Fisheries institutes and survey crews need to study fish and plankton too deep for a ship's own sounder to resolve. They need a self-contained wideband scientific echosounder that is lowered on a rope through the water column, or left hanging there. It has its own power and memory, and no cable to the ship. It looks two ways with split-beam transducers, which the crew aim before each cast.

A small firm will build it to order, about 60 a year, each for a single customer. It is a premium instrument: a lost data set costs the customer more than a better part. Two people handle it on a wet deck. They must be able to change the battery and memory there without disturbing the aim. Gas from a failed battery must be able to escape.

| Need | Target or limit |
|---|---|
| Depth | 1500 m of sea water (151 bar), continuous, IP68 |
| Temperature | -5 to 40 °C |
| Transmission | 1000 W for 2 ms, once a second, at 120 kHz |
| Endurance on one battery | 300 h at that rate |
| Beam width at 120 kHz | 6° at most |
| Aim | each beam separately, any angle from straight down to horizontal on either side |
| Mass in air, with battery | 50 kg at most |
| Size at any aim, without rope | 650 x 350 x 1300 mm at most |
| Handling | 300 N on a transducer's rim; the rig set down on one rim without lasting bend |
| Gas release | below 1 bar over the outside |
| Transducer mounting, to exchange with customers' own | six M8 on a 155.6 mm circle |
| Outside connections | micro circular wet-mate, 7/16-20 UNF: two for the transducers, two spare, one RS-422 |

## Design

**What the sea and the deck ask**

At 1500 m the pressure is 15.1 MPa. On a 144 mm cylinder that puts π/4 × 144² × 15.1 = 246 kN on each end. On deck the worst case is the whole 48 kg rig standing on one transducer's rim: 48 × 9.81 = 471 N. That exceeds the 300 N hand.

A 1000 W ping drawn straight from a 14 V battery would need 71 A. A 48 V capacitor store of 8.8 mF holds ½ × 0.0088 × 48² = 10 J, against 2 J in a ping. The battery then only recharges it.

**Where the two transducers go**

| Choice | Option | Outcome |
|---|---|---|
| Layout | housing lying down | 923 long, over the 650 limit |
| | both transducers under the housing | must clear a sweep 250 high: about 1275 tall, on a shorter base |
| | **upright housing between the transducers** | 1155 tall at the worst aim |
| Housing | 316 tube, same wall | 33 kg instead of 11; the rig passes 60 kg |
| | **6061-T6 tube** | light enough; needs anodising and anodes |
| Cap closure | screws into the tube's end | wet blind threads in the largest turned piece |
| | **split ring in a groove** | threads sit in a small, replaceable piece |
| Tilt | row of index holes | fixed steps only |
| | **bolt in a curved slot** | any angle; holds by friction |

**A bore set by the battery**

300 h at 5.9 W needs 1770 Wh. A lithium pack of 48 D cells gives 14 V × 128 Ah = 1792 Wh. It is 112 across and 478 long, with guide ribs to 118, so the bore is 120. The length adds up as lower cap 57, chassis 267, bulkhead floor 21, buffer stroke 2, battery 478, sponge gap 7, spacer floor 6 and top cap 85: 923 mm.

**Keeping 151 bar out**

The wall is 12 thick. Hoop stress at the bore is 2 × 15.1 × 72²/(72² - 60²) = 99 MPa, against a yield of about 240.

The ring's groove leaves a neck with a 6 wall. As a long tube it would carry 2 × 15.1 × 67.5²/(67.5² - 61.5²) = 178 MPa. It is only 5.6 long between flange and barrel, which support it; 145 MPa is the estimate.

Each cap has two O-rings on its spigot and bears on the tube's end, so pressure pushes it home. The ring only works on deck. The relief valve opens at 0.7 bar, when gas pushes the cap with 0.07 × π/4 × 123² = 830 N.

**A battery that cannot be fitted wrongly**

A rail keys the 7 kg pack on its way down, and the bulkhead's rim centres it before the two pins reach their sockets. A rubber ring softens the landing. The same rail carries the USB lead up to a 512 GB memory stick under the top cap. Over 300 h that leaves 474 kB for each ping; whether a full echo record fits has to be worked out.

**Holding the cylinder and the aim**

Two bent plates of 10 mm 316 grip the tube through rubber pads. With the rig on one rim, the lever to the upright's middle is 208 mm and the moment 98 N·m. The weakest section runs through the upper M10 hole and the rest's M5 hole near it, about 35 wide: 168 MPa, against a yield of 205. An 8 mm plate would reach 262.

The cradle's 5 mm back averages 146 MPa in the same case, across its pivot hole and slot; the peak beside the 50 wide upright is to be worked out and tested, and above 205 the back must be thicker.

The lever about the tilt axis is at most 149 mm, so a hand turns the joint with 45 N·m and a landing with 70. The slot bolt at 10 kN, with two faces at 0.15 friction and 35 mm radius, holds 105 N·m. The pivot bolt adds a little.

The rope's two legs loop round sleeves on the upper clamp bolts, with 235 N on each. A tie keeps them against the tube, so the rig hangs upright.

**The sound path**

Wavelength at 120 kHz is 12.5 mm. A 142 mm array gives a beam of 2 × 0.514 × 12.5/142 rad = 5.2°; 6° would need at least 123 mm. Four piezo sectors make it split-beam. A 6 mm acrylic layer in front is about a quarter wave. A 45 mm backing absorbs what goes backward, and soft resin round the array passes the sea's pressure on evenly.

**Pieces at 60 a year**

At this volume no metal piece earns a die. Turning, laser cutting and a press brake need only jigs; the skin needs one simple pot mould.

| Pieces | Material | Process and what it asks |
|---|---|---|
| Tube, caps, rings | 6061-T6 | turned, hard anodised, painted outside; both tube ends alike |
| Transducer housing | 6061-T6 | turned, then drilled in one jig |
| Clamp halves, cradles, gussets | 316 | laser cut; the first two bent from one plate each |
| Clamp sleeves | 316 | turned, welded to one lug |
| Chassis | 5052-H32 | laser cut, bent |
| Bulkhead, battery spacer, bushes | acetal | turned |
| Isolating discs | acetal | cut from sheet |
| Battery rail | 6063-T6 | sawn from stock channel |
| Battery buffer, clamp pads | EPDM | cut from sheet |
| Battery pad | foam | cut from sheet |
| Label, ring warnings | PET | cut from film |
| Transducer skin | rubber (polyurethane) | poured cold round the housing |
| Backing | phenolic laminate | turned, milled |
| Matching layer | acrylic | cut from sheet |
| Three boards | FR4 | etched, assembled |

Bought: battery, piezo sectors, transformers, connectors, relief valve, cable penetrators, anodes, seals, rope and fasteners.

**Aluminium beside stainless steel**

Rubber pads and nylon rests part the cylinder from the bracket. An acetal disc and nylon shoulder washers part each transducer from its cradle. Every cap and transducer has a zinc anode. Behind the seals, in the dry, a contact spring bonds each cap to the tube. Anodising insulates, so the springs' seats and the anodes' threads must be masked from it.

**Cables that follow the tilt**

Each 10 mm transducer cable has a free loop of 340 mm between its strain relief and a clip on the lower band. The spare length is coiled beside the cylinder and runs under it to its port.

**Building and opening it**

1. Weld sleeves, clip studs and gussets. Pot each array, cast its skin, and bolt transducer to cradle and cradle to upright.
2. Put the rope's eyes on the upper sleeves and join the bracket halves loosely.
3. Build upward from the lower cap: connectors, chassis, boards, bulkhead with rail. Push the tube down over them and close the lower ring.
4. Lower in the battery; add pad, spacer, stick and desiccant. Draw the top cap home by vacuum through the valve's port and close its ring.
5. Stand the cylinder on its rests, tighten the clamps, plug in and clip the cables.

For service, two ring screws free the top cap. Gas under 0.7 bar stays inside and could throw it at someone, so it must first be let out through the valve's port, and a warning film on each half of the upper ring says so; that the port empties the cylinder by hand is to be tested. The cylinder stays clamped, with the slack rope moved aside. The lower cap comes out only with the cylinder unclamped, which is workshop work.

**Check against the brief**

| Target | Verdict |
|---|---|
| 1500 m, IP68 | to be tested; neck 145 MPa estimated, 178 if taken as a long tube; the spigot's root, above yield, stays open |
| -5 to 40 °C | to be tested |
| 1000 W for 2 ms | store holds 10 J for a 2 J ping; output and bandwidth to be tested |
| 300 h | 1792/5.9 = 304 h on paper; no reserve for cold, so missed at -5 °C; the pack needs D cells of more capacity, at a price; how much more, and whether such cells still give the peak current in the cold, is to be tested |
| Beam 6° | met by calculation, 5.2° |
| Aim | met, 90° each way, the slot's ends as stops |
| 50 kg | about 48 kg by adding up the pieces, only 2 to spare; to be weighed; 24 for each of two people, but handles aren't in the model yet |
| 650 x 350 x 1300 | met: 575 x 310 x 1155 at the worst aim |
| 300 N on the rim | 107 MPa in the upright; the cradle's peak and the joint's grip to be tested |
| Set down on one rim | 168 MPa in the upright at rest; the cradle's peak and a hard landing to be tested |
| Gas release | valve opens at 0.7 bar; its flow when a cell vents is to be tested |
| Bolt circle, connections | met: six M8 on 155.6 mm; five 7/16-20 UNF ports, two for the transducers, two spare, one RS-422 |
| Battery and memory on deck | from the top only; missed until a deck stand holds the rig at any aim and venting by hand is tested |
| Price | not costed |

Weak spots still open:
- The root of each cap's spigot sees an estimated local peak of 320 MPa, above yield. Before release a larger relief radius or a thicker flange must bring it under yield, or a strain-life sum must show enough dives; either way it needs a pressure-cycling test.
- The backing is only 25 thick over its transformer pockets, and its central well holds only resin and leads. What comes back through it must be measured; if it spoils the echo, the transformers must move out of the backing.
- The transducers' faces make a narrow base, so the rig needs a lashing on deck until it has the stand below.

Not yet in the model that follows:
- Deck stand: no release without it. It must hold the rig by its bracket at any aim; its width has to be worked out from the centre of gravity and the ship's roll, and it is one more piece to carry.
- Stronger cells: no release until 300 h holds in the cold.
- Handles: one on each half of the bracket, for two people; they must fit in the 2 kg to spare.

design.py (build123d, millimetres) builds the pieces and their assembly, and ends with product, the parts list, where each made piece names the folder of its shop programs. Its other words: bodies: what moves as one, the first standing still; joins: how the copies of a body hold; joints: a tree, each at 0 in the pose drawn; holds_by: the pair that keeps a setting, or hand, or load; stops: copies that meet at the end of a range; cables: drawn only; order: each copy with the way it comes from, and how far; show: about six seconds of the product at work; stands: false if it is held, hung or bolted down; mounted: what a wall, door or bench holds; yearly: how many are made in a year; spec: the ratings, loads, sizes and flows of such a product; tolerances: datums, sizes and fits that matter, by piece. Part 1 of 2:

FILE: design.py
"""Autonomous wideband echosounder: a 1500 m pressure cylinder clamped between two tilting transducer cradles."""

import math

from build123d import *


# Pressure cylinder
CYLINDER_D, CYLINDER_L, CYLINDER_Z = 144, 923, 172
BORE_D, LAND_D, LAND_L, LEAD_IN, LEAD_ANGLE = 120, 123, 38, 3, 15  # seal lands H8, deep enough to clean up a drawn wall that is 10 % thin
LOWER_LIP, UPPER_LIP, INNER_LIP = 15, 43, 5
FLANGE_D, FLANGE_H, TUBE_FLANGE_H, NECK_D, BOSS_D = 139, 8, 12, 135, 116  # the flanges of cap and tube lie in the ring's channel
NECK_ROOTS, FLANGE_EDGE = (0.8, 2.5), 0.3  # radii toward flange and barrel: the 6 wall between them bears 145 MPa at 1500 m, a factor of 1.65 on yield
RING_PLAY, RING_END_PLAY, SEAM, EDGE = 0.3, 0.8, 0.6, 0.5  # with room for the coats
RING_GAP, RING_CHAMFERS = 0.5, (0.5, 1.5)  # the halves stand apart, so that they clamp the cap's boss; their lip clears the neck's radii
RING_SCREW_X, RING_SCREW_SEAT, RING_SCREW_Z, RING_POCKET, RING_THREAD_L = 64, 12, 7.5, 9.5, 15
SPIGOT_D, SPIGOT_L, SPIGOT_LEAD = 122.9, 34, 2
SPIGOT_RELIEF_R, SPIGOT_RELIEF_DEPTH = 2, 1.2  # a round relief at the spigot's root, where the sea bends the flange; it runs out inside the tube's mouth
GROOVE_D, GROOVE_W, GROOVES, CORD_D = 117.1, 4.7, (9, 16), 3.5  # for greased rings of 70 Shore A, squeezed 15 %
BOND_GROOVE_D, BOND_GROOVE_W, BOND_Z = 121, 7, 23  # behind both seals, in the dry, a contact spring bonds each cap and its anode to the tube
BOND_W, BOND_T, BOND_BOW, BOND_SLIT = 6.6, 0.2, 1.2, 2  # the land presses its bow in by 0.2; the slit is in degrees
# A cap is pushed in until its first seal bites; half a bar of vacuum through the valve draws it home with 590 N, and tests the seals.
PRY_D, PRY_R, PRY_H = 20, 65.5, 3  # two notches under the flange, by which nylon wedges lift it out
RECESS_D, RECESS_DEPTH, STICK_WELL_D, STICK_WELL_DEPTH = 104, 36, 40, 49  # room for the desiccant and the memory stick
TUBE_L = CYLINDER_L - LOWER_LIP - UPPER_LIP - 2 * FLANGE_H
TUBE_Z = CYLINDER_Z + LOWER_LIP + FLANGE_H
TOP_Z = CYLINDER_Z + CYLINDER_L
NECK_END = TUBE_FLANGE_H + INNER_LIP + SEAM
LOWER_CAP_H, TOP_CAP_H = LOWER_LIP + FLANGE_H + SPIGOT_L, UPPER_LIP + FLANGE_H + SPIGOT_L

# Ports: 7/16-20 UNF with a 25 spot face, for micro circular wet-mate connectors
PORT_D, PORT_PITCH, PORT_DRILL, PORT_THREAD_L, SPOT_D, SPOT_DEPTH = 11.11, 1.27, 9.9, 16, 25, 0.5
PORT_R, PORT_ANGLES = 40, {"1": 294, "2": 246, "3": 342, "4": 198, "serial": 60}
PORTS = {name: (PORT_R * math.cos(math.radians(a)), PORT_R * math.sin(math.radians(a))) for name, a in PORT_ANGLES.items()}
STUD_L, HEX_AF, HEX_H, LOCK_D, LOCK_PITCH, LOCK_END, RUBBER_D, MATING_Z = 13, 19, 6, 15.88, 1.41, 14, 15.5, 28
COLLAR_H, PLUG_D, PLUG_L, DUMMY_L, CONTACT_D, CONTACT_L, CONTACT_MOUTH, GUIDE_D = 8, 14, 40, 28, 2.7, 9, 3.4, 1.6
EIGHT_CONTACTS = [(0, 2.4)] + [(5.6 * math.cos(math.radians(a)), 5.6 * math.sin(math.radians(a))) for a in range(135, 406, 45)]
FOUR_CONTACTS, GUIDE_AT = [(-3.4, 3.4), (-3.4, -3.4), (3.4, -3.4), (3.4, 3.4)], (0, 5.6)
PORT_SEAL, PORT_SEAL_DEPTH = (13, 1.8), 1.35
VALVE_AT, VALVE_H = (20, -40), 36
ANODE_D, ANODE_H, ANODE_SEAT, ANODE_POCKET, ANODE_THREAD_L = 44, 10, 6, 13, 11  # one on each cap and one on each transducer

# Label and rope; angles run round the cylinder from +x
LABEL_T, LABEL_Z, LABEL_ANGLES, LABEL_CORNER, LABEL_TAB_H, LABEL_TAB_ANGLE = 0.3, (330, 975), (204, 260), 10, 14, 145
WARNING_SIZE, WARNING_CORNER, WARNING_DEPTH = (60, 44), 3, 34  # in the middle of each upper ring half, clear of the rope
ROPE_D, SPLICE_D, SPLICE_TOP = 8, 11, 790
ROPE_WAY = [(88, 185, 620), (80, 193, 700), (78, 202, SPLICE_TOP), (76.7, 213, 880), (76.4, 223, 980), (76.4, 227, 1050), (75.5, 228, 1110), (66, 227, 1220), (55, 225, 1340)]  # radius, angle, height
TIE_T, TIE_W, TIE_HEAD, TIE_HEAD_ANGLE = 1.4, 7, (7, 10), -28

# Chassis
CHASSIS_Z, CHASSIS_H, CHASSIS_T, CHASSIS_R = CYLINDER_Z + LOWER_CAP_H, 267, 2, 2
WEB_HALF, TAB_HALF, TAB_L, SIDE_H, SIDE_GAP, WINDOW_HALF, WINDOW_H = 50, 48, 21, 13, 14, 18, 28
FOOT_SCREWS, FOOT_THREAD_L = [(x, 13) for x in (-41, -27, 27, 41)], 11
HEAD_SCREWS = [(x, -13) for x in (-35, 0, 35)]
CLINCH_HOLE, STANDOFF_D, STANDOFF_L = 5.4, 4.2, 10
POWER_LEAD_X, POWER_LEAD_Z, LEAD_WINDOW = -22, 248, (28, 14)  # the sleeved pulse harness passes with its plug on

# Battery bay
BATTERY_D, BATTERY_L, BATTERY_END, CELL_D, CELL_LAYERS = 112, 478, 16, 34, 7
RIB_D, RIB_W, RIB_END, PACK_VENT_D, PACK_LEAD = 118, 4, 28, 8, 2  # the pack's guide ribs, vents and lead-in
STRAP, STRAP_T = (20, 70, 6), 1.5  # the pack's lifting strap
RAIL_Y, RAIL_W, RAIL_WALL, RAIL_L, RAIL_PLAY = 47, 10, 1, 500, 0.5  # keys the pack from the tube's mouth down, and carries the USB lead past it
RAIL_SEAT_W, RAIL_SCREW_Z, RAIL_THREAD_L, RAIL_NOTCH_W, SPACER_NOTCH_Y = 10.1, (4, 11), 8, 12, 42
CUP_D, CUP_BORE, CUP_LEAD = 118, 112.8, 1.5  # 2 under the drawn bore
BULKHEAD_FLOOR, BULKHEAD_RIM, SPACER_FLOOR, SPACER_RIM, SPACER_PILOT = 21, 25, 6, 18, 6  # the bulkhead's rim centres the pack before the pins reach it
HEAD_SCREW_SEAT, HEAD_COUNTERBORE, VENT_R, FINGER_D, FINGER_X = 10, 10, 44, 22, 27
DESICCANT_D, DESICCANT_Y, DESICCANT_SEAT = 40, -28, 4
BATTERY_PAD_T, BATTERY_PAD_GAP, BATTERY_PAD_D, BATTERY_PAD_BORE = 10, 7, 112.6, 96  # the pad over the pack lies at its free size, centred in the gap that squeezes it 30 % with 110 N
BUFFER_D, BUFFER_BORE, BUFFER_T, BUFFER_STROKE, TRENCH_R, TRENCH_W = 111.6, 95, 8, 2, 50, 12
TERMINALS = {"plus": ((33, 20), 4, 8), "minus": ((11, 20), 3, 6)}  # place, pin, thread; the pins are the dead side, and the pack's sockets lie sunk behind funnels
TERMINAL_L, TERMINAL_TAIL, SOCKET_DEPTH, FUNNEL = 13, 10, 15, 3
USB_SOCKET, USB_CORNER, USB_SEAT, USB_GRIP, USB_LEAD_Z, USB_LEAD_D = (18, 11, 26), 3, 9, 0.08, 15, 4  # its soft body is pressed into the spacer, under the top cap
USB_SHELL, USB_ENTRY, STICK = (12, 4.5, 12), 9, (16, 7, 22)  # USB type A: the shell goes in 9 of its 12
BULKHEAD_Z = CHASSIS_Z + CHASSIS_H
TRENCH_DEPTH = BUFFER_T - BUFFER_STROKE
BATTERY_Z = BULKHEAD_Z + BULKHEAD_FLOOR + BUFFER_STROKE
SPACER_Z = TOP_Z - TOP_CAP_H
USB_Z = SPACER_Z + SPACER_PILOT - USB_SEAT

# Boards. side: the face of the chassis; z: its lower edge on the chassis; plugs: kind, place across, edge
BOARD_W, BOARD_T, BOARD_CORNER, BOARD_HOLE, BOARD_HOLE_X = 96, 1.6, 3, 3.2, 43
BOARD_Y = STANDOFF_L - CHASSIS_T / 2
BOARDS = {
    "transceiver": dict(side=-1, z=33, length=198, holes=(22, 126, 178), plugs={
        "J1": ("XH8", 24.5, "lower"), "J2": ("XH8", -24.5, "lower"), "J3": ("XH2", 41.5, "lower"), "J4": ("XH2", -41.5, "lower"),
        "J5": ("PUD20", 0, "lower"), "J6": ("VH5", POWER_LEAD_X, "upper")}),
    "controller": dict(side=1, z=33, length=75, holes=(6, 69), plugs={
        "J1": ("XH7", -26, "upper"), "J2": ("PUD20", 0, "lower"), "J3": ("XH5", -26, "lower"), "J4": ("PH5", 17, "upper")}),
    "power": dict(side=1, z=146, length=85, holes=(6, 79), plugs={"J1": ("VH2", -22, "upper"), "J2": ("VH5", -POWER_LEAD_X, "upper"), "J3": ("XH7", -14, "lower")}),
}
PLUGS = {  # width, depth, height
    "XH2": (7.4, 11.5, 6), "XH5": (14.9, 11.5, 6), "XH7": (19.9, 11.5, 6), "XH8": (22.4, 11.5, 6), "PH5": (11.9, 7.6, 4.8), "VH2": (7.9, 15, 8.5), "VH5": (19.7, 15, 8.5), "PUD20": (22, 12.8, 8)}
PLUG_OUT, VH_PIN_Y, VH_PITCH = 3, 14.9, 3.96
LEG_HOLES = {  # the large holes under a connector: their number and pitch, how far from the edge, diameter
    "VH2": (2, VH_PITCH, VH_PIN_Y, 1.7), "VH5": (5, VH_PITCH, VH_PIN_Y, 1.7), "PUD20": (2, 19.8, 2.4, 1.65)}

# Clamp halves
CLAMP_T, CLAMP_BEND_R, VEE_ANGLE = 10, 15, 45  # thick enough to land the whole rig on one transducer's rim
SPINE_W, SPINE_ROOT_R, BAND_W, BAND_Z, VEE_X, LUG_Y, LUG_BOLT_X = 50, 5, 48, (270, 535), 33, 29, 99
PAD_T, PAD_SQUEEZED, PAD_SIZE = 5, 4.3, (40, 44)
SLEEVE_D, SLEEVE_BORE, SLEEVE_L = 14, 9, 56  # welded to one lug and 2 short of the other: it bears rope and cable, and stops the nuts before the plate yields
REST_D, REST_BORE, REST_L, REST_X = 12, 5.3, 12, 18  # a spacer on each upright, on which the cylinder's end stops
REST_Z = CYLINDER_Z - REST_D / 2
VEE_R = CYLINDER_D / 2 + PAD_SQUEEZED
SPINE_Y = (VEE_R - VEE_X * math.sin(math.radians(VEE_ANGLE))) / math.cos(math.radians(VEE_ANGLE))
LUG_X = VEE_X + (SPINE_Y - LUG_Y) / math.tan(math.radians(VEE_ANGLE))
CLAMP_BOLT_L = 140

# Transducers
DISC_D, DISC_H, FACE_D, STEP_H, BEAM_Y, SKIN_T, SKIN_DRAFT, SKIN_CORNER = 195, 85, 165, 15, 190, 3, 1, 2
ARRAY_D, CAVITY_D, MATCHING_T, PIEZO_T, BACKING_T = 142, 146, 6, 13, 45  # the array floats in 2 of soft resin, so that it can sink at depth; the 18 floor behind it rings only above the band
CAVITY_CORNER = 6  # the chamfer keeps the bolts' holes away from the cavity
CAVITY_H = MATCHING_T + PIEZO_T + BACKING_T
PIEZO_Z, BACKING_Z, FLOOR_Z = SKIN_T + MATCHING_T, SKIN_T + MATCHING_T + PIEZO_T, SKIN_T + CAVITY_H
SECTOR_GAP, SECTOR_RIB_H, ARRAY_HOLE, WELL_D = 2, 2, 16, 26  # the sectors butt against a cross of ribs on the backing
SOLDER_TAB, FRONT_TAB_R, BACK_TAB_R = (0.6, 3, 4), 7.9, 11.5
SECTOR_ANGLES = range(45, 360, 90)
TRANSFORMER_D, TRANSFORMER_H, TRANSFORMER_R, TRANSFORMER_POCKET, TRANSFORMER_DEPTH = 25.5, 16, 40, 28, 20
CHANNEL_W, CHANNEL_DEPTH, LEAD_D, LEAD_PITCH, LEAD_PIN, LEAD_PIN_R = 8, 4, 1.2, 2, (1, 3), 32  # ways for the leads and the resin
PIN_D, PIN_HOLE, PIN_L, PIN_DEPTH, PIN_SEAT, ARRAY_PINS = 4, 3.97, 10, 5, (4.5, 6), [(55, 0), (-45, 0)]  # unequal: the array goes in one way, square to the bolt circle
DISC_BOLT_R, DISC_BOLT_COUNT, DISC_THREAD_L, ISOLATOR_T = 155.6 / 2, 6, 17.5, 1
SHOULDER_D, SHOULDER_L, SHOULDER_FLANGE, SHOULDER_HOLE = 11, 5.8, 2, 11.4  # each bolt is sleeved through the cradle
DISC_ANODE_Y = -45  # it stands in the cradle's cable slot, so the transducer fits one way only
GLAND_D, GLAND_PITCH, GLAND_L, GLAND_AF, GLAND_H, CONE_D, CONE_H, CABLE_D = 16, 1.5, 18, 25, 5, (22, 13), 85, 10
GLAND_SEAL, GLAND_SEAL_DEPTH = (18, 2), 1.5
COIL_X, COIL_R, COIL_Z, COIL_PITCH = 117, 33, (215, 292), 11
# Each cable is clipped to the lower band, above its cradle's sweep. The free loop from strain relief to clip is 340 long: at any tilt it keeps a radius of 40, and passes the cradle by 35.
LOOP_TOPS = [((-10, -234, 290), (0.5, 1, 3)), ((95, 175, 340), (0.2, -1, 0.2))]  # near and far: place and heading
CLIP_W, CLIP_T, CLIP_EYE, CLIP_LINING, CLIP_REACH, CLIP_STUD_L, CLIP_STUD_FLANGE = 15, 1.6, 6.4, 2, 15, 10, (5.5, 0.8)  # the clip's eye goes over the stud's flange and lies on the band

# Cradles
PLATE_T, BEND_R = 5, 6.5
CRADLE_W, CRADLE_H, CRADLE_CORNER, CABLE_HOLE = 190, 89, (24, 18), 50
PIVOT_Z, SLOT_R, SLOT_W, TILT = 124, 35, 10.5, 90  # the slot's ends, and so the range of tilt
BUSH_D, BUSH_BORE, BUSH_L, BUSH_HOLE = 13.6, 10.2, 4.7, 14
GUSSET_L, GUSSET_NOSE, GUSSET_RELIEF = 135, 3, 8
CRADLE_Z = DISC_H + ISOLATOR_T
CRADLE_BACK = BEAM_Y - SPINE_Y - CLAMP_T
GUSSET_H = CRADLE_H - CRADLE_CORNER[1] - PLATE_T

# Fasteners
CLEARANCE = {3: 3.4, 4: 4.5, 5: 5.5, 6: 6.6, 8: 9, 10: 10.5}
PITCH = {3: 0.5, 4: 0.7, 5: 0.8, 6: 1, 8: 1.25, 10: 1.5}
WASHER = {4: (4.3, 9, 0.5), "heavy 4": (4.3, 12, 1.6), 6: (6.4, 12, 0.5), 8: (8.4, 16, 1.6), 10: (10.5, 20, 2)}  # 4 and 6 are wave washers, drawn pressed flat
PAN_SCREW_L = 8  # one M3 serves boards and rail
UP = (Align.CENTER, Align.CENTER, Align.MIN)
DOWN = (Align.CENTER, Align.CENTER, Align.MAX)
NOTCH, OUTWARD_FROM = (BORE_D / 2, 2 * RAIL_L), (Align.CENTER, Align.MIN, Align.CENTER)  # a notch for the rail runs out to the rim, over a piece's whole height


def polar(radius, angle, *z):
    return (radius * math.cos(math.radians(angle)), radius * math.sin(math.radians(angle)), *z)


def section(points):
    """Half section of a turned piece, from (radius, z) corners."""
    with BuildSketch(Plane.XZ) as half:
        Polygon(*points, align=None)
    return half.sketch


def corners_at(sketch, *places):
    return [v for v in sketch.vertices() if any(math.dist((v.X, v.Y), place) < 0.01 for place in places)]


# ---------------------------------------------------------------- pressure cylinder

def tube_end():
    """One end of the tube's half section, from the bore round to the outside."""
    lead = LEAD_IN * math.tan(math.radians(LEAD_ANGLE))
    inside = [(BORE_D / 2, LAND_L + LEAD_IN), (LAND_D / 2, LAND_L), (LAND_D / 2, LEAD_IN), (LAND_D / 2 + lead, 0)]
    outside = [(FLANGE_D / 2 - FLANGE_EDGE, 0), (FLANGE_D / 2, FLANGE_EDGE), (FLANGE_D / 2, TUBE_FLANGE_H - FLANGE_EDGE), (FLANGE_D / 2 - FLANGE_EDGE, TUBE_FLANGE_H),
               (NECK_D / 2, TUBE_FLANGE_H), (NECK_D / 2, NECK_END), (CYLINDER_D / 2 - EDGE, NECK_END), (CYLINDER_D / 2, NECK_END + EDGE)]
    return inside, outside


def make_pressure_tube():
    inside, outside = tube_end()
    end = inside + outside
    with BuildPart() as tube:
        with BuildSketch(Plane.XZ) as half:
            Polygon(*end, *[(r, TUBE_L - z) for r, z in reversed(end)], align=None)
            for z, radius in zip((TUBE_FLANGE_H, NECK_END), NECK_ROOTS):
                fillet(corners_at(half, (NECK_D / 2, z), (NECK_D / 2, TUBE_L - z)), radius)
        revolve(axis=Axis.Z)
    return tube.part


def spigot_grooves():
    """Root diameter, width and distance from the shoulder of the two seal grooves and the contact spring's."""
    return [(GROOVE_D, GROOVE_W, z) for z in GROOVES] + [(BOND_GROOVE_D, BOND_GROOVE_W, BOND_Z)]


def cap_outline(lip):
    """A cap from its outer face inward: boss, flange and the spigot with its grooves."""
    boss, shoulder = BOSS_D / 2, lip + FLANGE_H
    outside = [(boss - EDGE, 0), (boss, EDGE), (boss, lip), (FLANGE_D / 2 - EDGE, lip), (FLANGE_D / 2, lip + EDGE), (FLANGE_D / 2, shoulder)]
    grooves = [corner for d, w, z in spigot_grooves() for corner in ((SPIGOT_D / 2, shoulder + z), (d / 2, shoulder + z), (d / 2, shoulder + z + w), (SPIGOT_D / 2, shoulder + z + w))]
    nose = [(SPIGOT_D / 2, shoulder + SPIGOT_L - SPIGOT_LEAD), (SPIGOT_D / 2 - EDGE, shoulder + SPIGOT_L)]
    run_out = SPIGOT_RELIEF_R - SPIGOT_RELIEF_DEPTH
    root = [(SPIGOT_D / 2 + run_out, shoulder), (SPIGOT_D / 2, shoulder + run_out)]  # the relief is cut into this chamfer
    return outside, root + grooves + nose


def cap_blank(lip, ports):
    outside, spigot = cap_outline(lip)
    height = lip + FLANGE_H + SPIGOT_L
    with BuildPart() as cap:
        with BuildSketch(Plane.XZ):
            Polygon((0, 0), *outside, *spigot, (0, height), align=None)
            with Locations(spigot[0]):
                Circle(SPIGOT_RELIEF_R, align=(Align.CENTER, Align.MIN), mode=Mode.SUBTRACT)
        revolve(axis=Axis.Z)
        with Locations(*ports):
            Cylinder(SPOT_D / 2, SPOT_DEPTH, align=UP, mode=Mode.SUBTRACT)
            Cylinder(PORT_D / 2, PORT_THREAD_L, align=UP, mode=Mode.SUBTRACT)
            Cylinder(PORT_DRILL / 2, height, align=UP, mode=Mode.SUBTRACT)
        Cylinder(6 / 2, ANODE_THREAD_L, align=UP, mode=Mode.SUBTRACT)
        with Locations((0, 0, lip + FLANGE_H)), PolarLocations(PRY_R + PRY_D / 2, 2):
            Cylinder(PRY_D / 2, PRY_H, align=DOWN, mode=Mode.SUBTRACT)
    return cap.part


def make_connector_cap():
    blank = cap_blank(LOWER_LIP, PORTS.values())
    with BuildPart() as cap:
        add(blank)
        with Locations(*[(x, y, LOWER_CAP_H) for x, y in FOOT_SCREWS]):
            Cylinder(4 / 2, FOOT_THREAD_L, align=DOWN, mode=Mode.SUBTRACT)
    return cap.part


def make_top_cap():
    blank = cap_blank(UPPER_LIP, [(VALVE_AT[0], -VALVE_AT[1])])
    with BuildPart() as cap:
        add(blank)
        with Locations((0, 0, TOP_CAP_H)):
            Cylinder(RECESS_D / 2, RECESS_DEPTH, align=DOWN, mode=Mode.SUBTRACT)
            Cylinder(STICK_WELL_D / 2, STICK_WELL_DEPTH, align=DOWN, mode=Mode.SUBTRACT)
    return cap.part


def ring_outline(lip):
    """A closure ring's outside and inside, from the cylinder's end to the seam."""
    outer, height, channel = CYLINDER_D / 2, lip + FLANGE_H + TUBE_FLANGE_H + INNER_LIP, FLANGE_D / 2 + RING_PLAY
    near, far = lip - RING_END_PLAY / 2, lip + FLANGE_H + TUBE_FLANGE_H + RING_END_PLAY / 2
    outside = [(outer - 3 * EDGE, 0), (outer, 3 * EDGE), (outer, height - EDGE), (outer - EDGE, height)]
    neck, (small, large) = NECK_D / 2 + RING_PLAY, RING_CHAMFERS
    inside = [(neck + large, height), (neck, height - large), (neck, far + small), (neck + small, far), (channel, far), (channel, near), (BOSS_D / 2, near), (BOSS_D / 2, 0)]
    return outside, inside


def ring_half(lip, hand):
    """Pocketed for a screw at one end and tapped at the other, so that two like halves make a ring."""
    outside, inside = ring_outline(lip)
    with BuildPart() as ring:
        revolve(section(outside + inside), Axis.Z)
        split(bisect_by=Plane.XZ.offset(RING_GAP / 2), keep=Keep.TOP)
        with Locations(Plane.XZ):
            with Locations((hand * RING_SCREW_X, RING_SCREW_Z)):
                Cylinder(CLEARANCE[5] / 2, RING_SCREW_SEAT, align=UP, mode=Mode.SUBTRACT)
            with Locations((-hand * RING_SCREW_X, RING_SCREW_Z)):
                Cylinder(5 / 2, RING_THREAD_L, align=UP, mode=Mode.SUBTRACT)
        with BuildSketch(Plane.XZ.offset(RING_SCREW_SEAT)):
            with Locations((hand * (RING_SCREW_X + RING_POCKET / 2), RING_SCREW_Z)):
                SlotCenterToCenter(RING_POCKET, RING_POCKET)
        extrude(amount=CYLINDER_D / 2, mode=Mode.SUBTRACT)
    return ring.part


def make_lower_ring_half():
    return ring_half(LOWER_LIP, 1)


def make_upper_ring_half():
    return ring_half(UPPER_LIP, -1)


def label_flat():
    """The blank label, along its arc from the tab's end and up from its lower edge."""
    radius, height = (CYLINDER_D + LABEL_T) / 2, LABEL_Z[1] - LABEL_Z[0]
    left, right = (radius * math.radians(a - LABEL_TAB_ANGLE) for a in LABEL_ANGLES)
    with BuildSketch() as flat:
        Polygon((left, 0), (right, 0), (right, height), (0, height), (0, height - LABEL_TAB_H), (left, height - LABEL_TAB_H), align=None)
        fillet(corners_at(flat, (left, 0), (right, 0), (right, height), (left, height - LABEL_TAB_H)), LABEL_CORNER)
    return flat.sketch


def make_label():
    """Self-adhesive film, without its print."""
    radius, height, (left, right) = CYLINDER_D / 2, LABEL_Z[1] - LABEL_Z[0], LABEL_ANGLES
    corner, under_tab = math.degrees(LABEL_CORNER / radius), height - LABEL_TAB_H - LABEL_CORNER
    radial = lambda angle, z: Plane(polar(radius, angle, z), polar(1, angle + 90, 0), polar(1, angle, 0))
    with BuildPart() as label:
        for start, low in ((left, 0), (left - corner, under_tab), (LABEL_TAB_ANGLE, height - LABEL_TAB_H)):
            with BuildSketch(Plane.XZ.rotated((0, 0, start))):
                with Locations((radius, low)):
                    Rectangle(LABEL_T, height - low, align=Align.MIN)
            revolve(axis=Axis.Z, revolution_arc=right - start)
        with BuildSketch(radial(left - corner, under_tab)):
            Circle(LABEL_CORNER)
        extrude(amount=2, both=True, mode=Mode.SUBTRACT)
        for angle, z, turn in ((left + corner, LABEL_CORNER, 180), (right - corner, LABEL_CORNER, 270), (right - corner, height - LABEL_CORNER, 0)):
            with BuildSketch(radial(angle, z)):
                Rectangle(2 * LABEL_CORNER, 2 * LABEL_CORNER, turn, Align.MIN)
                Circle(LABEL_CORNER, mode=Mode.SUBTRACT)
            extrude(amount=2, both=True, mode=Mode.SUBTRACT)
    return label.part


def make_ring_warning():
    """Self-adhesive film, without its print: let the gas out through the valve's port before loosening the ring."""
    with BuildPart() as warning:
        Cylinder(CYLINDER_D / 2 + LABEL_T, 2 * WARNING_SIZE[1])
        Hole(CYLINDER_D / 2)
        with BuildSketch(Plane.XZ):
            RectangleRounded(*WARNING_SIZE, WARNING_CORNER)
        extrude(amount=CYLINDER_D, mode=Mode.INTERSECT)
    return warning.part


# ---------------------------------------------------------------- chassis and battery bay

def standoff_places(board):
    return [(x, BOARDS[board]["z"] + y) for y in BOARDS[board]["holes"] for x in (-BOARD_HOLE_X, BOARD_HOLE_X)]


def bent_flange(plane, reach):
    """A right-angle bend that leaves the web at the plane's origin along its x, and the flange that follows along its y."""
    outer = CHASSIS_R + CHASSIS_T
    with BuildSketch(plane) as flange:
        with Locations((0, CHASSIS_T / 2 + CHASSIS_R)):
            Circle(outer)
            Circle(CHASSIS_R, mode=Mode.SUBTRACT)
            Rectangle(outer, outer, align=(Align.MIN, Align.MAX), mode=Mode.INTERSECT)
        with Locations((CHASSIS_R, CHASSIS_T / 2 + CHASSIS_R)):
            Rectangle(CHASSIS_T, reach - CHASSIS_T / 2 - CHASSIS_R, align=Align.MIN)
    return flange.sketch


def chassis_web():
    """The flat middle of the chassis, with a window between its feet and one for the pulse harness."""
    bend = CHASSIS_R + CHASSIS_T
    with BuildSketch() as web:
        with Locations((0, CHASSIS_H / 2)):
            Rectangle(2 * TAB_HALF, CHASSIS_H - 2 * bend)
            Rectangle(2 * WEB_HALF, CHASSIS_H - 2 * SIDE_GAP)
        RectangleRounded(2 * WINDOW_HALF, 2 * WINDOW_H, bend, mode=Mode.SUBTRACT)
        with Locations((POWER_LEAD_X, POWER_LEAD_Z)):
            RectangleRounded(*LEAD_WINDOW, bend, mode=Mode.SUBTRACT)
        with Locations(*[place for board in BOARDS for place in standoff_places(board)]):
            Circle(STANDOFF_D / 2, mode=Mode.SUBTRACT)
    return web.sketch


def make_chassis():
    web, bend = chassis_web(), CHASSIS_R + CHASSIS_T
    with BuildPart() as chassis:
        with BuildSketch(Plane.XZ):
            add(web)
        extrude(amount=CHASSIS_T / 2, both=True)
        for way in (-1, 1):
            extrude(bent_flange(Plane((way * WEB_HALF, 0, CHASSIS_H / 2), (way, 0, 0), (0, 0, way)), SIDE_H), CHASSIS_H / 2 - SIDE_GAP, both=True)
            extrude(bent_flange(Plane((way * (TAB_HALF + WINDOW_HALF) / 2, 0, bend), (0, 0, -1), (1, 0, 0)), TAB_L), (TAB_HALF - WINDOW_HALF) / 2, both=True)
        extrude(bent_flange(Plane((0, 0, CHASSIS_H - bend), (0, 0, 1), (1, 0, 0)), TAB_L), TAB_HALF, both=True)
        with Locations(*FOOT_SCREWS):
            Cylinder(CLEARANCE[4] / 2, CHASSIS_T, align=UP, mode=Mode.SUBTRACT)
        with Locations(*[(x, y, CHASSIS_H) for x, y in HEAD_SCREWS]):
            Cylinder(CLINCH_HOLE / 2, CHASSIS_T, align=DOWN, mode=Mode.SUBTRACT)
    return chassis.part


def cup_outline(floor, rim):
    """Outside and inside of a cup that centres one end of the battery."""
    outer, top = CUP_D / 2, floor + rim
    return [(outer - EDGE, 0), (outer, EDGE), (outer, top - EDGE), (outer - EDGE, top)], [(CUP_BORE / 2 + CUP_LEAD, top), (CUP_BORE / 2, top - CUP_LEAD), (CUP_BORE / 2, floor)]


def make_bulkhead():
    """A cup whose floor is the pack's hard stop, with a trench round it for the buffer."""
    outside, inside = cup_outline(BULKHEAD_FLOOR, BULKHEAD_RIM)
    with BuildPart() as bulkhead:
        revolve(section([(0, 0), *outside, *inside, (0, BULKHEAD_FLOOR)]), Axis.Z)
        with BuildSketch(Plane.XY.offset(BULKHEAD_FLOOR)):
            Circle(TRENCH_R + TRENCH_W / 2)
            Circle(TRENCH_R - TRENCH_W / 2, mode=Mode.SUBTRACT)
        extrude(amount=-TRENCH_DEPTH, mode=Mode.SUBTRACT)
        with Locations(*[(x, y, BULKHEAD_FLOOR) for x, y in HEAD_SCREWS]):
            CounterBoreHole(CLEARANCE[4] / 2, HEAD_COUNTERBORE / 2, BULKHEAD_FLOOR - HEAD_SCREW_SEAT, BULKHEAD_FLOOR)
        for place, _, thread in TERMINALS.values():
            with Locations(place):
                Cylinder(thread / 2, BULKHEAD_FLOOR, align=UP, mode=Mode.SUBTRACT)
        with Locations((0, RAIL_Y)):
            Box(RAIL_SEAT_W, *NOTCH, align=OUTWARD_FROM, mode=Mode.SUBTRACT)
        with Locations(Plane.XZ.offset(-RAIL_Y)), Locations(*[(0, z) for z in RAIL_SCREW_Z]):
            Cylinder(3 / 2, RAIL_THREAD_L, align=UP, mode=Mode.SUBTRACT)
    return bulkhead.part


def make_battery_rail():
    """A channel that is open toward the tube's wall, so that the USB lead is laid in with its plug and socket on."""
    with BuildPart() as rail:
        with BuildSketch():
            Rectangle(RAIL_W, RAIL_W, align=(Align.CENTER, Align.MIN))
            with Locations((0, RAIL_WALL)):
                Rectangle(RAIL_W - 2 * RAIL_WALL, RAIL_W, align=(Align.CENTER, Align.MIN), mode=Mode.SUBTRACT)
        extrude(amount=RAIL_L)
        with Locations(Plane.XZ), Locations(*[(0, z) for z in RAIL_SCREW_Z]):
            Hole(CLEARANCE[3] / 2)
    return rail.part


def spacer_pilot():
    pilot = RECESS_D / 2 - EDGE
    return [(pilot - EDGE, -SPACER_PILOT), (pilot, EDGE - SPACER_PILOT), (pilot, 0)]


def make_battery_spacer():
    """The battery's lid, with two finger holes, and seats for the USB socket and the desiccant."""
    outside, inside = cup_outline(SPACER_FLOOR, SPACER_RIM)
    with BuildPart() as spacer:
        revolve(section([(0, -SPACER_PILOT), *spacer_pilot(), *outside, *inside, (0, SPACER_FLOOR)]), Axis.Z)
        with Locations((0, DESICCANT_Y, -SPACER_PILOT)):
            Cylinder(DESICCANT_D / 2, DESICCANT_SEAT, align=UP, mode=Mode.SUBTRACT)
        with BuildSketch(Plane.XY.offset(-SPACER_PILOT)):
            RectangleRounded(USB_SOCKET[0] - USB_GRIP, USB_SOCKET[1] - USB_GRIP, USB_CORNER)
        extrude(amount=USB_SEAT, mode=Mode.SUBTRACT)
        with PolarLocations(FINGER_X, 2):
            Hole(FINGER_D / 2)
        with Locations((0, SPACER_NOTCH_Y)):
            Box(RAIL_NOTCH_W, *NOTCH, align=OUTWARD_FROM, mode=Mode.SUBTRACT)
    return spacer.part


def open_ring(outside, bore, thickness):
    """A flat ring that is open at the rail."""
    with BuildPart() as ring:
        Cylinder(outside / 2, thickness, align=UP)
        Hole(bore / 2)
        Box(RAIL_NOTCH_W, *NOTCH, align=OUTWARD_FROM, mode=Mode.SUBTRACT)
    return ring.part


def make_battery_pad():  # closed-cell EPDM sponge, 50 kPa at 30 %
    return open_ring(BATTERY_PAD_D, BATTERY_PAD_BORE, BATTERY_PAD_T)


def make_battery_buffer():  # solid EPDM, 50 Shore A
    return open_ring(BUFFER_D, BUFFER_BORE, BUFFER_T)


def make_battery():
    """Seven sleeved layers of D cells between two end plates; each string has its blocking diode, thermal fuse and PTC thermistor. It stands on its flat lower plate."""
    layer, keyway = (BATTERY_L - 2 * BATTERY_END) / CELL_LAYERS, RAIL_W + 2 * RAIL_PLAY
    with BuildPart() as battery:
        Cylinder(CELL_D * 1.25, BATTERY_L, align=UP)
        with Locations((0, 0, 0), (0, 0, BATTERY_L - BATTERY_END)):
            Cylinder(BATTERY_D / 2, BATTERY_END, align=UP)
        chamfer(battery.faces().sort_by(Axis.Z)[0].outer_wire().edges(), PACK_LEAD)
        with Locations(*[(0, 0, BATTERY_END + (k + 0.5) * layer) for k in range(CELL_LAYERS)]):
            with PolarLocations(CELL_D + 1, 6):
                Cylinder(CELL_D / 2, layer - 2)
        with Locations((0, 0, BATTERY_L / 2)):
            with PolarLocations(RIB_D / 2, 3, 30):
                Box(CELL_D, RIB_W, BATTERY_L - 2 * RIB_END, align=(Align.MAX, Align.CENTER, Align.CENTER))
            with PolarLocations(VENT_R, 2, 210, 240):
                Cylinder(PACK_VENT_D / 2, BATTERY_L, mode=Mode.SUBTRACT)
        with Locations((0, RAIL_Y - RAIL_PLAY)):
            Box(keyway, *NOTCH, align=OUTWARD_FROM, mode=Mode.SUBTRACT)
        with BuildSketch(Plane.XY):
            with Locations((0, RAIL_Y - RAIL_PLAY - FUNNEL)):
                Rectangle(keyway + 2 * FUNNEL, BATTERY_D / 2, align=(Align.CENTER, Align.MIN))
        extrude(amount=2 * FUNNEL, taper=30, mode=Mode.SUBTRACT)
        with Locations((0, 0, BATTERY_L)):
            Box(*STRAP, align=UP)
            Box(STRAP[0], STRAP[1] - 2 * STRAP_T, STRAP[2] - STRAP_T, align=UP, mode=Mode.SUBTRACT)
        for place, pin, _ in TERMINALS.values():
            with Locations(place):
                Cone(pin / 2 + FUNNEL, pin / 2, FUNNEL, align=UP, mode=Mode.SUBTRACT)
                Cylinder(pin / 2, SOCKET_DEPTH, align=UP, mode=Mode.SUBTRACT)
    return battery.part


def battery_pin(pole):
    _, pin, thread = TERMINALS[pole]
    with BuildPart() as terminal:
        Cylinder(thread / 2, BULKHEAD_FLOOR, align=UP)
        Cylinder(pin / 2, BULKHEAD_FLOOR + TERMINAL_L, align=UP)
        chamfer(terminal.edges().group_by(Axis.Z)[-1], pin / 4)
        with BuildSketch():
            RegularPolygon(thread / 2 + 2, 6, major_radius=False)
        extrude(amount=-3)
        Cylinder(2, TERMINAL_TAIL, align=DOWN)
    return terminal.part


def make_plus_pin():
    return battery_pin("plus")


def make_minus_pin():
    return battery_pin("minus")


def make_desiccant_bag():
    with BuildPart() as bag:
        Cylinder(DESICCANT_D / 2, RECESS_DEPTH - SPACER_PILOT + DESICCANT_SEAT, align=UP)
        fillet(bag.edges().filter_by(GeomType.CIRCLE), DESICCANT_SEAT / 2)
    return bag.part


def make_usb_socket():
    """The moulded end of the USB lead, mouth up."""
    with BuildPart() as socket:
        with BuildSketch():
            RectangleRounded(*USB_SOCKET[:2], USB_CORNER)
        extrude(amount=USB_SOCKET[2])
        chamfer(socket.edges().group_by(Axis.Z)[0], EDGE)
        with Locations((0, 0, USB_SOCKET[2])):
            Box(*USB_SHELL[:2], USB_ENTRY, align=DOWN, mode=Mode.SUBTRACT)
    return socket.part


def make_usb_stick():
    with BuildPart() as stick:
        Box(*STICK, align=UP)
        fillet(stick.edges().filter_by(Axis.Z), 1.5)
        Box(*USB_SHELL, align=DOWN)
    return stick.part


# ---------------------------------------------------------------- boards

def bare_board(name):
    length = BOARDS[name]["length"]
    with BuildPart() as board:
        with BuildSketch():
            RectangleRounded(BOARD_W, length, BOARD_CORNER, align=(Align.CENTER, Align.MIN))
            for kind, x, edge in BOARDS[name]["plugs"].values():
                if kind in LEG_HOLES:
                    count, pitch, inward, d = LEG_HOLES[kind]
                    with Locations((x, inward if edge == "lower" else length - inward)), GridLocations(pitch, 0, count, 1):
                        Circle(d / 2, mode=Mode.SUBTRACT)
            with Locations(*[(x, y) for y in BOARDS[name]["holes"] for x in (-BOARD_HOLE_X, BOARD_HOLE_X)]):
                Circle(BOARD_HOLE / 2, mode=Mode.SUBTRACT)
        extrude(amount=BOARD_T)
    return board.part


def make_transceiver_board():
    return bare_board("transceiver")


def make_controller_board():
    return bare_board("controller")


def make_power_board():
    return bare_board("power")


def make_header(kind):
    """A side-entry header at a board's edge with its keyed plug home; the wires leave toward -y."""
    width, depth, height = PLUGS[kind]
    with BuildPart() as header:
        Box(width, depth, height, align=(Align.CENTER, Align.MIN, Align.MIN))
        with Locations((0, 0, height / 2)):
            Box(width - 1.6, PLUG_OUT, height - 1.6, align=(Align.CENTER, Align.MAX, Align.CENTER))
        with Locations((0, 0, height)):
            Box(width / 3, depth / 2, 0.8, align=(Align.CENTER, Align.MIN, Align.MAX), mode=Mode.SUBTRACT)
    return header.part


# ---------------------------------------------------------------- wet connectors and fittings

def sealed_stud(stud_d, stud_l, across_flats, height, seal, seal_depth):
    """A hexagon that seats on z = 0 with an O-ring in its face, and the thread below it."""
    bore, cord = seal
    with BuildPart() as stud:
        with BuildSketch():
            RegularPolygon(across_flats / 2, 6, major_radius=False)
        extrude(amount=height)
        with BuildSketch():
            Circle(bore / 2 + 1.3 * cord)
            Circle(bore / 2 - 0.1, mode=Mode.SUBTRACT)
        extrude(amount=seal_depth, mode=Mode.SUBTRACT)
        Cylinder(stud_d / 2, stud_l, align=DOWN)
    return stud.part


def contacts(ways):
    """Place and diameter of each contact in a connector's face; the four-way face has a guide as well."""
    return [(place, CONTACT_D) for place in EIGHT_CONTACTS] if ways == 8 else [(place, CONTACT_D) for place in FOUR_CONTACTS] + [(GUIDE_AT, GUIDE_D)]


def make_bulkhead_connector(ways):
    stud = sealed_stud(PORT_D, STUD_L, HEX_AF, HEX_H, PORT_SEAL, PORT_SEAL_DEPTH)
    with BuildPart() as connector:
        add(stud)
        with Locations((0, 0, HEX_H)):
            Cylinder(LOCK_D / 2, LOCK_END - HEX_H, align=UP)
            Cylinder(RUBBER_D / 2, MATING_Z - HEX_H, align=UP)
        for place, d in contacts(ways):
            with Locations((*place, MATING_Z)):
                CounterSinkHole(d / 2, (CONTACT_MOUTH if d == CONTACT_D else d + 0.2) / 2, CONTACT_L, 90)
    return connector.part


def make_wet_plug(ways, length, tail_d):
    with BuildPart() as plug:
        revolve(section([(0, 0), (RUBBER_D / 2, 0), (RUBBER_D / 2, COLLAR_H), (PLUG_D / 2, COLLAR_H), (PLUG_D / 2, length / 2), (tail_d / 2, length), (0, length)]), Axis.Z)
        for place, d in contacts(ways):
            with Locations(place):
                Cylinder(d / 2, CONTACT_L - 1, align=DOWN)
    return plug.part


def make_locking_sleeve():
    shoulder, outer = MATING_Z + COLLAR_H, 11
    with BuildPart() as sleeve:
        revolve(section([(LOCK_D / 2, HEX_H + 1), (outer, HEX_H + 1), (outer, shoulder + 1), (outer - 2, shoulder + 3), (PLUG_D / 2 + 0.1, shoulder + 3),
                         (PLUG_D / 2 + 0.1, shoulder), (LOCK_D / 2, shoulder)]), Axis.Z)
        with PolarLocations(outer + 0.6, 10):
            Cylinder(1.5, MATING_Z, align=UP, mode=Mode.SUBTRACT)
    return sleeve.part


def make_relief_valve():
    stud = sealed_stud(PORT_D, STUD_L, HEX_AF, HEX_H, PORT_SEAL, PORT_SEAL_DEPTH)
    with BuildPart() as valve:
        add(stud)
        Cylinder(5, VALVE_H, align=UP)
        with Locations((0, 0, VALVE_H)):
            Cylinder(6.5, 6, align=DOWN)
        chamfer(valve.edges().group_by(Axis.Z)[-1], 1)
    return valve.part


def make_anode():
    with BuildPart() as anode:
        Cylinder(ANODE_D / 2, ANODE_H, align=UP)
        fillet(anode.edges().group_by(Axis.Z)[-1], 4)
        with Locations((0, 0, ANODE_H)):
            CounterBoreHole(CLEARANCE[6] / 2, ANODE_POCKET / 2, ANODE_H - ANODE_SEAT)
    return anode.part


# ---------------------------------------------------------------- bracket

def both_sides(*places):
    return [(way * x, y) for x, y in places for way in (-1, 1)]


def clamp_outline(bolt_x):
    """The upright and its two bands from the front, with the middles of the round lugs so far out."""
    roots = (BAND_Z[0] - BAND_W / 2, BAND_Z[0] + BAND_W / 2, BAND_Z[1] - BAND_W / 2)
    with BuildSketch() as outline:
        with Locations((0, PIVOT_Z)):
            Circle(SPINE_W / 2)
            Rectangle(SPINE_W, BAND_Z[1] - PIVOT_Z, align=(Align.CENTER, Align.MIN))
        with Locations(*[(0, z) for z in BAND_Z]):
            SlotCenterToCenter(2 * bolt_x, BAND_W)
        fillet(corners_at(outline, *both_sides(*[(SPINE_W / 2, z) for z in roots])), SPINE_ROOT_R)
        with Locations((0, PIVOT_Z), (0, PIVOT_Z + SLOT_R)):
            Circle(CLEARANCE[10] / 2, mode=Mode.SUBTRACT)
    return outline.sketch


def lug_holes():
    """Where a clamp bolt enters each lug, and the way it goes."""
    return [((way * LUG_BOLT_X, y, z), (0, way, 0)) for z in BAND_Z for way, y in ((1, -LUG_Y - CLAMP_T), (-1, -LUG_Y))]


def make_clamp_half():
    """One plate: an upright with two pairs of arms, bent to a vee round the tube and back into lugs."""
    outline, shift = clamp_outline(LUG_BOLT_X), CLAMP_T * math.tan(math.radians(VEE_ANGLE / 2))
    inner = [(VEE_X, -SPINE_Y), (LUG_X, -LUG_Y), (LUG_BOLT_X + BAND_W, -LUG_Y)]
    outer = [(x + shift, y - CLAMP_T) for x, y in inner]
    right = outer + inner[::-1]
    with BuildPart() as clamp:
        with BuildSketch() as bent:
            Polygon(*right, *[(-x, y) for x, y in reversed(right)], align=None)
            fillet(corners_at(bent, *both_sides(inner[0], outer[1])), CLAMP_BEND_R)
            fillet(corners_at(bent, *both_sides(inner[1], outer[0])), CLAMP_BEND_R + CLAMP_T)
        extrude(amount=BAND_Z[1] + BAND_W)
        with BuildSketch(Plane.XZ):
            add(outline)
        extrude(amount=CYLINDER_D, mode=Mode.INTERSECT)
        with Locations(*[Plane(place, z_dir=[-v for v in way]) for place, way in lug_holes()]):
            CounterSinkHole(CLEARANCE[8] / 2, CLEARANCE[8] / 2 + 2 * EDGE, CLAMP_T, 90)
        with Locations(Plane.XZ), Locations((REST_X, REST_Z)):
            Hole(5 / 2)
    return clamp.part


def make_clamp_sleeve():
    with BuildPart() as sleeve:
        Cylinder(SLEEVE_D / 2, SLEEVE_L, align=UP)
        Hole(SLEEVE_BORE / 2)
    return sleeve.part


def make_cylinder_rest():
    with BuildPart() as rest:
        Cylinder(REST_D / 2, REST_L, align=UP)
        Hole(REST_BORE / 2)
    return rest.part


def make_clamp_pad():
    with BuildPart() as pad:
        with BuildSketch():
            RectangleRounded(*PAD_SIZE, 3)
        extrude(amount=PAD_T)
    return pad.part


def disc_openings():
    """What the cradle and the isolating disc leave open: the slot for cable and anode, and the bolt circle."""
    with BuildSketch() as openings:
        with Locations((0, DISC_ANODE_Y / 2)):
            SlotCenterToCenter(abs(DISC_ANODE_Y), CABLE_HOLE, rotation=90)
        with PolarLocations(DISC_BOLT_R, DISC_BOLT_COUNT):
            Circle(SHOULDER_HOLE / 2)
    return openings.sketch


def cradle_base():
    """The base plate from above, with its openings; the beam is at the origin."""
    half, side, openings = CRADLE_W / 2, CRADLE_W / 2 * math.tan(math.radians(22.5)), disc_openings()
    with BuildSketch() as base:
        Polygon((-half, CRADLE_BACK), (-half, -side), (-side, -half), (side, -half), (half, -side), (half, CRADLE_BACK), align=None)
        fillet([v for v in base.vertices() if v.Y < 0], PLATE_T)
        add(openings, mode=Mode.SUBTRACT)
    return base.sketch


def cradle_back():
    """The back plate from the front, with the pivot hole and the half-circle slot."""
    half, (cut_x, cut_z) = CRADLE_W / 2, CRADLE_CORNER
    with BuildSketch() as back:
        Polygon((-half, 0), (half, 0), (half, CRADLE_H - cut_z), (half - cut_x, CRADLE_H), (cut_x - half, CRADLE_H), (-half, CRADLE_H - cut_z), align=None)
        fillet(back.vertices().group_by(Axis.Y)[-1], PLATE_T)
        with Locations((0, PIVOT_Z - CRADLE_Z)):
            Circle(BUSH_HOLE / 2, mode=Mode.SUBTRACT)
            SlotArc(Edge.make_circle(SLOT_R, start_angle=90 - TILT, end_angle=90 + TILT), SLOT_W, mode=Mode.SUBTRACT)
    return back.sketch


def make_cradle():
    base, back, bend = cradle_base(), cradle_back(), BEND_R + PLATE_T
    with BuildPart() as cradle:
        with BuildSketch():
            add(base)
            split(bisect_by=Plane.XZ.offset(bend - CRADLE_BACK))
        extrude(amount=PLATE_T)
        with BuildSketch(Plane.XZ.offset(-CRADLE_BACK)):
            add(back)
            split(bisect_by=Plane.ZX.offset(bend))
        extrude(amount=PLATE_T)
        with BuildSketch(Plane.YZ):
            with Locations((CRADLE_BACK - bend, bend)):
                Circle(bend)
                Circle(BEND_R, mode=Mode.SUBTRACT)
                Rectangle(bend, bend, align=(Align.MIN, Align.MAX), mode=Mode.INTERSECT)
        extrude(amount=CRADLE_W / 2, both=True)
    return cradle.part


def make_gusset():
    with BuildPart() as gusset:
        with BuildSketch():
            Polygon((GUSSET_RELIEF, 0), (GUSSET_L, 0), (GUSSET_L, GUSSET_NOSE), (GUSSET_NOSE, GUSSET_H), (0, GUSSET_H), (0, GUSSET_RELIEF), align=None)
        extrude(amount=PLATE_T)
    return gusset.part


def make_pivot_bush():
    with BuildPart() as bush:
        Cylinder(BUSH_D / 2, BUSH_L, align=UP)
        Hole(BUSH_BORE / 2)
    return bush.part


def make_isolating_disc():
    openings = disc_openings()
    with BuildPart() as disc:
        with BuildSketch():
            Circle(CRADLE_W / 2)
            add(openings, mode=Mode.SUBTRACT)
        extrude(amount=ISOLATOR_T)
    return disc.part


def make_insulating_washer():
    bore, outside, _ = WASHER[8]
    with BuildPart() as washer:
        Cylinder(outside / 2, SHOULDER_FLANGE, align=UP)
        Cylinder(SHOULDER_D / 2, SHOULDER_L, align=DOWN)
        chamfer(washer.edges().group_by(Axis.Z)[0], EDGE)
        Hole(bore / 2)
    return washer.part


# ---------------------------------------------------------------- transducer

def disc_outline(inset):
    """The stepped outside of a transducer from its face to its back, or the line that lies so far under it."""
    taper = math.tan(math.radians(SKIN_DRAFT))
    return [(FACE_D / 2 - inset - STEP_H * taper, inset), (FACE_D / 2 - inset, STEP_H + inset),
            (DISC_D / 2 - inset - (DISC_H - STEP_H - inset) * taper, STEP_H + inset), (DISC_D / 2 - inset, DISC_H)]


def make_transducer_envelope():
    outline = disc_outline(0)
    with BuildPart() as envelope:
        with BuildSketch(Plane.XZ) as half:
            Polygon((0, 0), *outline, (0, DISC_H), align=None)
            fillet(corners_at(half, *outline[:3]), SKIN_CORNER)
        revolve(axis=Axis.Z)
    return envelope.part


def make_transducer_core():
    """The housing with its array in place, as it stands in the mould."""
    with BuildPart() as core:
        revolve(section([(0, SKIN_T), *disc_outline(SKIN_T), (0, DISC_H)]), Axis.Z)
    return core.part


def make_transducer_skin():
    envelope, core = make_transducer_envelope(), make_transducer_core()
    with BuildPart() as skin:
        add(envelope)
        add(core, mode=Mode.SUBTRACT)
    return skin.part


def chamfered_disc(d, low, high):
    """Half section of the cavity or of the backing in it, from the axis round to the axis."""
    return [(0, low), (d / 2, low), (d / 2, high - CAVITY_CORNER), (d / 2 - CAVITY_CORNER, high), (0, high)]


def make_transducer_housing():
    core = make_transducer_core()
    with BuildPart() as housing:
        add(core)
        revolve(section(chamfered_disc(CAVITY_D, 0, FLOOR_Z)), Axis.Z, mode=Mode.SUBTRACT)
        with Locations(*[(x, y, FLOOR_Z) for x, y in ARRAY_PINS]):
            Cylinder(PIN_HOLE / 2, PIN_DEPTH, align=UP, mode=Mode.SUBTRACT)
        with Locations((0, 0, DISC_H)):
            Hole(GLAND_D / 2)
            with PolarLocations(DISC_BOLT_R, DISC_BOLT_COUNT):
                Hole(8 / 2, DISC_THREAD_L)
            with Locations((0, DISC_ANODE_Y)):
                Hole(6 / 2, ANODE_THREAD_L)
    return housing.part

def make_backing():  # a cross of ribs in front; behind, the transformers' pockets, with channels from the well out to the rim
    with BuildPart() as backing:
        revolve(section(chamfered_disc(ARRAY_D, 0, BACKING_T)), Axis.Z)
        with BuildSketch():
            for turn in (0, 90):
                Rectangle(CAVITY_D, SECTOR_GAP, turn)
            Circle(ARRAY_D / 2, mode=Mode.INTERSECT)
        extrude(amount=-SECTOR_RIB_H)
        Hole(WELL_D / 2)
        with Locations((0, 0, BACKING_T)):
            with PolarLocations(TRANSFORMER_R, len(SECTOR_ANGLES), SECTOR_ANGLES[0]):
                Hole(TRANSFORMER_POCKET / 2, TRANSFORMER_DEPTH)
                Box(2 * TRANSFORMER_R, CHANNEL_W, CHANNEL_DEPTH, align=DOWN, mode=Mode.SUBTRACT)
            with Locations(*ARRAY_PINS):
                Hole(PIN_SEAT[0] / 2, PIN_SEAT[1])
    return backing.part


def make_matching_layer():  # a quarter wave at 120 kHz
    with BuildPart() as layer:
        Cylinder(ARRAY_D / 2, MATCHING_T, align=UP)
    return layer.part


def make_piezo_sector():
    """The front electrode's foil tab runs up the inner face; it and the back electrode's tab stand in the backing's well."""
    with BuildPart() as sector:  # ceramic rods in epoxy, drawn as one solid
        with BuildSketch():
            Circle(ARRAY_D / 2)
            Circle(ARRAY_HOLE / 2, mode=Mode.SUBTRACT)
            with Locations((SECTOR_GAP / 2, SECTOR_GAP / 2)):
                Rectangle(ARRAY_D, ARRAY_D, align=Align.MIN, mode=Mode.INTERSECT)
        extrude(amount=PIEZO_T)
        for radius in (FRONT_TAB_R, BACK_TAB_R):
            with PolarLocations(radius, 1, SECTOR_ANGLES[0]):
                Box(*SOLDER_TAB[:2], PIEZO_T + SOLDER_TAB[2], align=UP)
    return sector.part


def make_matching_transformer():  # 1 : 2.6 makes 75 ohms of a sector's 510, and its gapped core's 1 mH tunes out the sector's 1.8 nF at 120 kHz
    with BuildPart() as transformer:
        Cylinder(TRANSFORMER_D / 2, TRANSFORMER_H, align=UP)
        with Locations((LEAD_PIN_R - TRANSFORMER_R, 0, TRANSFORMER_H)), GridLocations(0, LEAD_PITCH, 1, 4):
            Cylinder(LEAD_PIN[0] / 2, LEAD_PIN[1], align=UP)
    return transformer.part


def make_array_pin():
    with BuildPart() as pin:
        Cylinder(PIN_D / 2, PIN_L, align=UP)
        chamfer(pin.edges().filter_by(GeomType.CIRCLE), 0.3)
    return pin.part


def make_potting():  # poured under vacuum through the rim's gap, it fills all that the array leaves of the cavity
    array = [Pos(0, 0, SKIN_T) * make_matching_layer(), Pos(0, 0, BACKING_Z) * make_backing(), *copies(make_piezo_sector(), SECTORS), *copies(make_matching_transformer(), TRANSFORMERS)]
    with BuildPart() as potting:
        revolve(section(chamfered_disc(CAVITY_D, SKIN_T, FLOOR_Z)), Axis.Z)
        add(array, mode=Mode.SUBTRACT)
        with Locations(*[(x, y, FLOOR_Z) for x, y in ARRAY_PINS]):
            Cylinder(PIN_SEAT[0] / 2, PIN_SEAT[1], align=DOWN, mode=Mode.SUBTRACT)
    return potting.part


def make_strain_relief():
    stud = sealed_stud(GLAND_D, GLAND_L, GLAND_AF, GLAND_H, GLAND_SEAL, GLAND_SEAL_DEPTH)
    with BuildPart() as relief:
        add(stud)
        with Locations((0, 0, GLAND_H)):
            Cone(CONE_D[0] / 2, CONE_D[1] / 2, CONE_H - GLAND_H, align=UP)
        Hole(CABLE_D / 2)
    return relief.part


# ---------------------------------------------------------------- rigging

def make_rope():
    """One leg of the bridle, with an eye spliced round the sleeve of an upper clamp bolt."""
    eye = (SLEEVE_D + ROPE_D) / 2
    start = (-LUG_BOLT_X, 0, BAND_Z[1] + eye)
    with BuildPart() as rope:
        with BuildLine() as way:
            Spline(start, *[polar(*place) for place in ROPE_WAY])
        leg = way.edge()
        splice = leg.trim(0, (SPLICE_TOP - start[2]) / (ROPE_WAY[-1][2] - start[2]))
        for path, d in ((leg.trim(0.02, 1), ROPE_D), (splice.trim(0.005, 1), SPLICE_D)):
            with BuildSketch(Plane(path @ 0, z_dir=path % 0)):
                Circle(d / 2)
            sweep(path=path)
        with Locations((-LUG_BOLT_X, 0, BAND_Z[1])):
            Torus(eye, ROPE_D / 2, rotation=(90, 0, 0))
    return rope.part


def make_rope_tie():
    """A cable tie round the tube and both legs of the rope."""
    radius, angle, _ = ROPE_WAY[4]
    tube_r, rope_r = CYLINDER_D / 2, ROPE_D / 2 + 0.2
    spread = math.degrees(math.acos((tube_r - rope_r) / radius))
    with BuildPart() as tie:
        with BuildSketch():
            for grow, mode in ((TIE_T, Mode.ADD), (0, Mode.SUBTRACT)):
                with BuildLine():
                    for a in (angle, angle + 180):
                        on_rope = [Vector(polar(radius, a)) + Vector(polar(rope_r + grow, a + k * spread)) for k in (-1, 0, 1)]
                        on_tube = [polar(tube_r + grow, a + turn) for turn in (spread, 90, 180 - spread)]
                        Line(polar(tube_r + grow, a - spread), on_rope[0])
                        ThreePointArc(*on_rope)
                        Line(on_rope[2], on_tube[0])
                        ThreePointArc(*on_tube)
                make_face(mode=mode)
            with PolarLocations(tube_r + (TIE_T + TIE_HEAD[0]) / 2, 1, TIE_HEAD_ANGLE):
                Rectangle(*TIE_HEAD)
        extrude(amount=TIE_W / 2, both=True)
    return tie.part


def make_coil_tie():
    with BuildPart() as tie:
        with BuildSketch():
            SlotCenterToCenter(3 * COIL_PITCH, CABLE_D + 2 * TIE_T, rotation=90)
            with Locations((CABLE_D / 2, 0)):
                Rectangle(*TIE_HEAD, align=(Align.MIN, Align.CENTER))
            SlotCenterToCenter(3 * COIL_PITCH, CABLE_D, rotation=90, mode=Mode.SUBTRACT)
        extrude(amount=TIE_W / 2, both=True)
    return tie.part


def make_cable_clip():
    """A rubber-lined P-clip: its eye lies round the origin, and the cable runs along y."""
    outer = CABLE_D / 2 + CLIP_LINING
    with BuildPart() as clip:
        with BuildSketch(Plane.XZ):
            Rectangle(CLIP_REACH, CLIP_T, align=Align.MIN)
            with Locations((CLIP_REACH, outer)):
                Circle(outer)
                Circle(CABLE_D / 2, mode=Mode.SUBTRACT)
        extrude(amount=CLIP_W / 2, both=True)
        Cylinder(CLIP_W / 2, CLIP_T, align=UP)
        Hole(CLIP_EYE / 2)
    return clip.part


# ---------------------------------------------------------------- standard parts

def hexagon(across_flats, height):
    """A hexagon with its corners chamfered at both ends."""
    flat, corner = across_flats / 2, across_flats / math.sqrt(3) + 0.01
    drop = (corner - flat) * 0.8
    with BuildPart() as prism:
        with BuildSketch():
            RegularPolygon(flat, 6, major_radius=False)
        extrude(amount=height)
        revolve(section([(0, 0), (flat - 0.1, 0), (corner, drop), (corner, height - drop), (flat - 0.1, height), (0, height)]), Axis.Z, mode=Mode.INTERSECT)
    return prism.part


def make_hex_bolt(d, length):
    head = hexagon(*{8: (13, 5.3), 10: (16, 6.4)}[d])
    with BuildPart() as bolt:
        add(head)
        Cylinder(d / 2, length, align=DOWN)
        chamfer(bolt.edges().group_by(Axis.Z)[0], 0.6)
    return bolt.part


def make_lock_nut(d):
    across_flats, body, height = {4: (7, 3.2, 5), 8: (13, 6.8, 9.2), 10: (16, 8.4, 11.4)}[d]
    prism = hexagon(across_flats, body)
    with BuildPart() as nut:
        add(prism)
        with Locations((0, 0, body)):
            Cone(0.47 * across_flats, 0.4 * across_flats, height - body, align=UP)
        Hole(d / 2)
    return nut.part


def make_washer(d):
    bore, outside, thickness = WASHER[d]
    with BuildPart() as washer:
        Cylinder(outside / 2, thickness, align=UP)
        Hole(bore / 2)
    return washer.part


def make_cap_screw(d, length):
    head, key = {4: (7, 3), 5: (8.5, 4), 6: (10, 5)}[d]
    with BuildPart() as screw:
        Cylinder(head / 2, d, align=UP)
        Cylinder(d / 2, length, align=DOWN)
        chamfer(screw.edges().group_by(Axis.Z)[0] + screw.edges().group_by(Axis.Z)[-1], d / 10)
        with BuildSketch(Plane.XY.offset(d)):
            RegularPolygon(key / 2, 6, major_radius=False)
        extrude(amount=-0.55 * d, mode=Mode.SUBTRACT)
    return screw.part
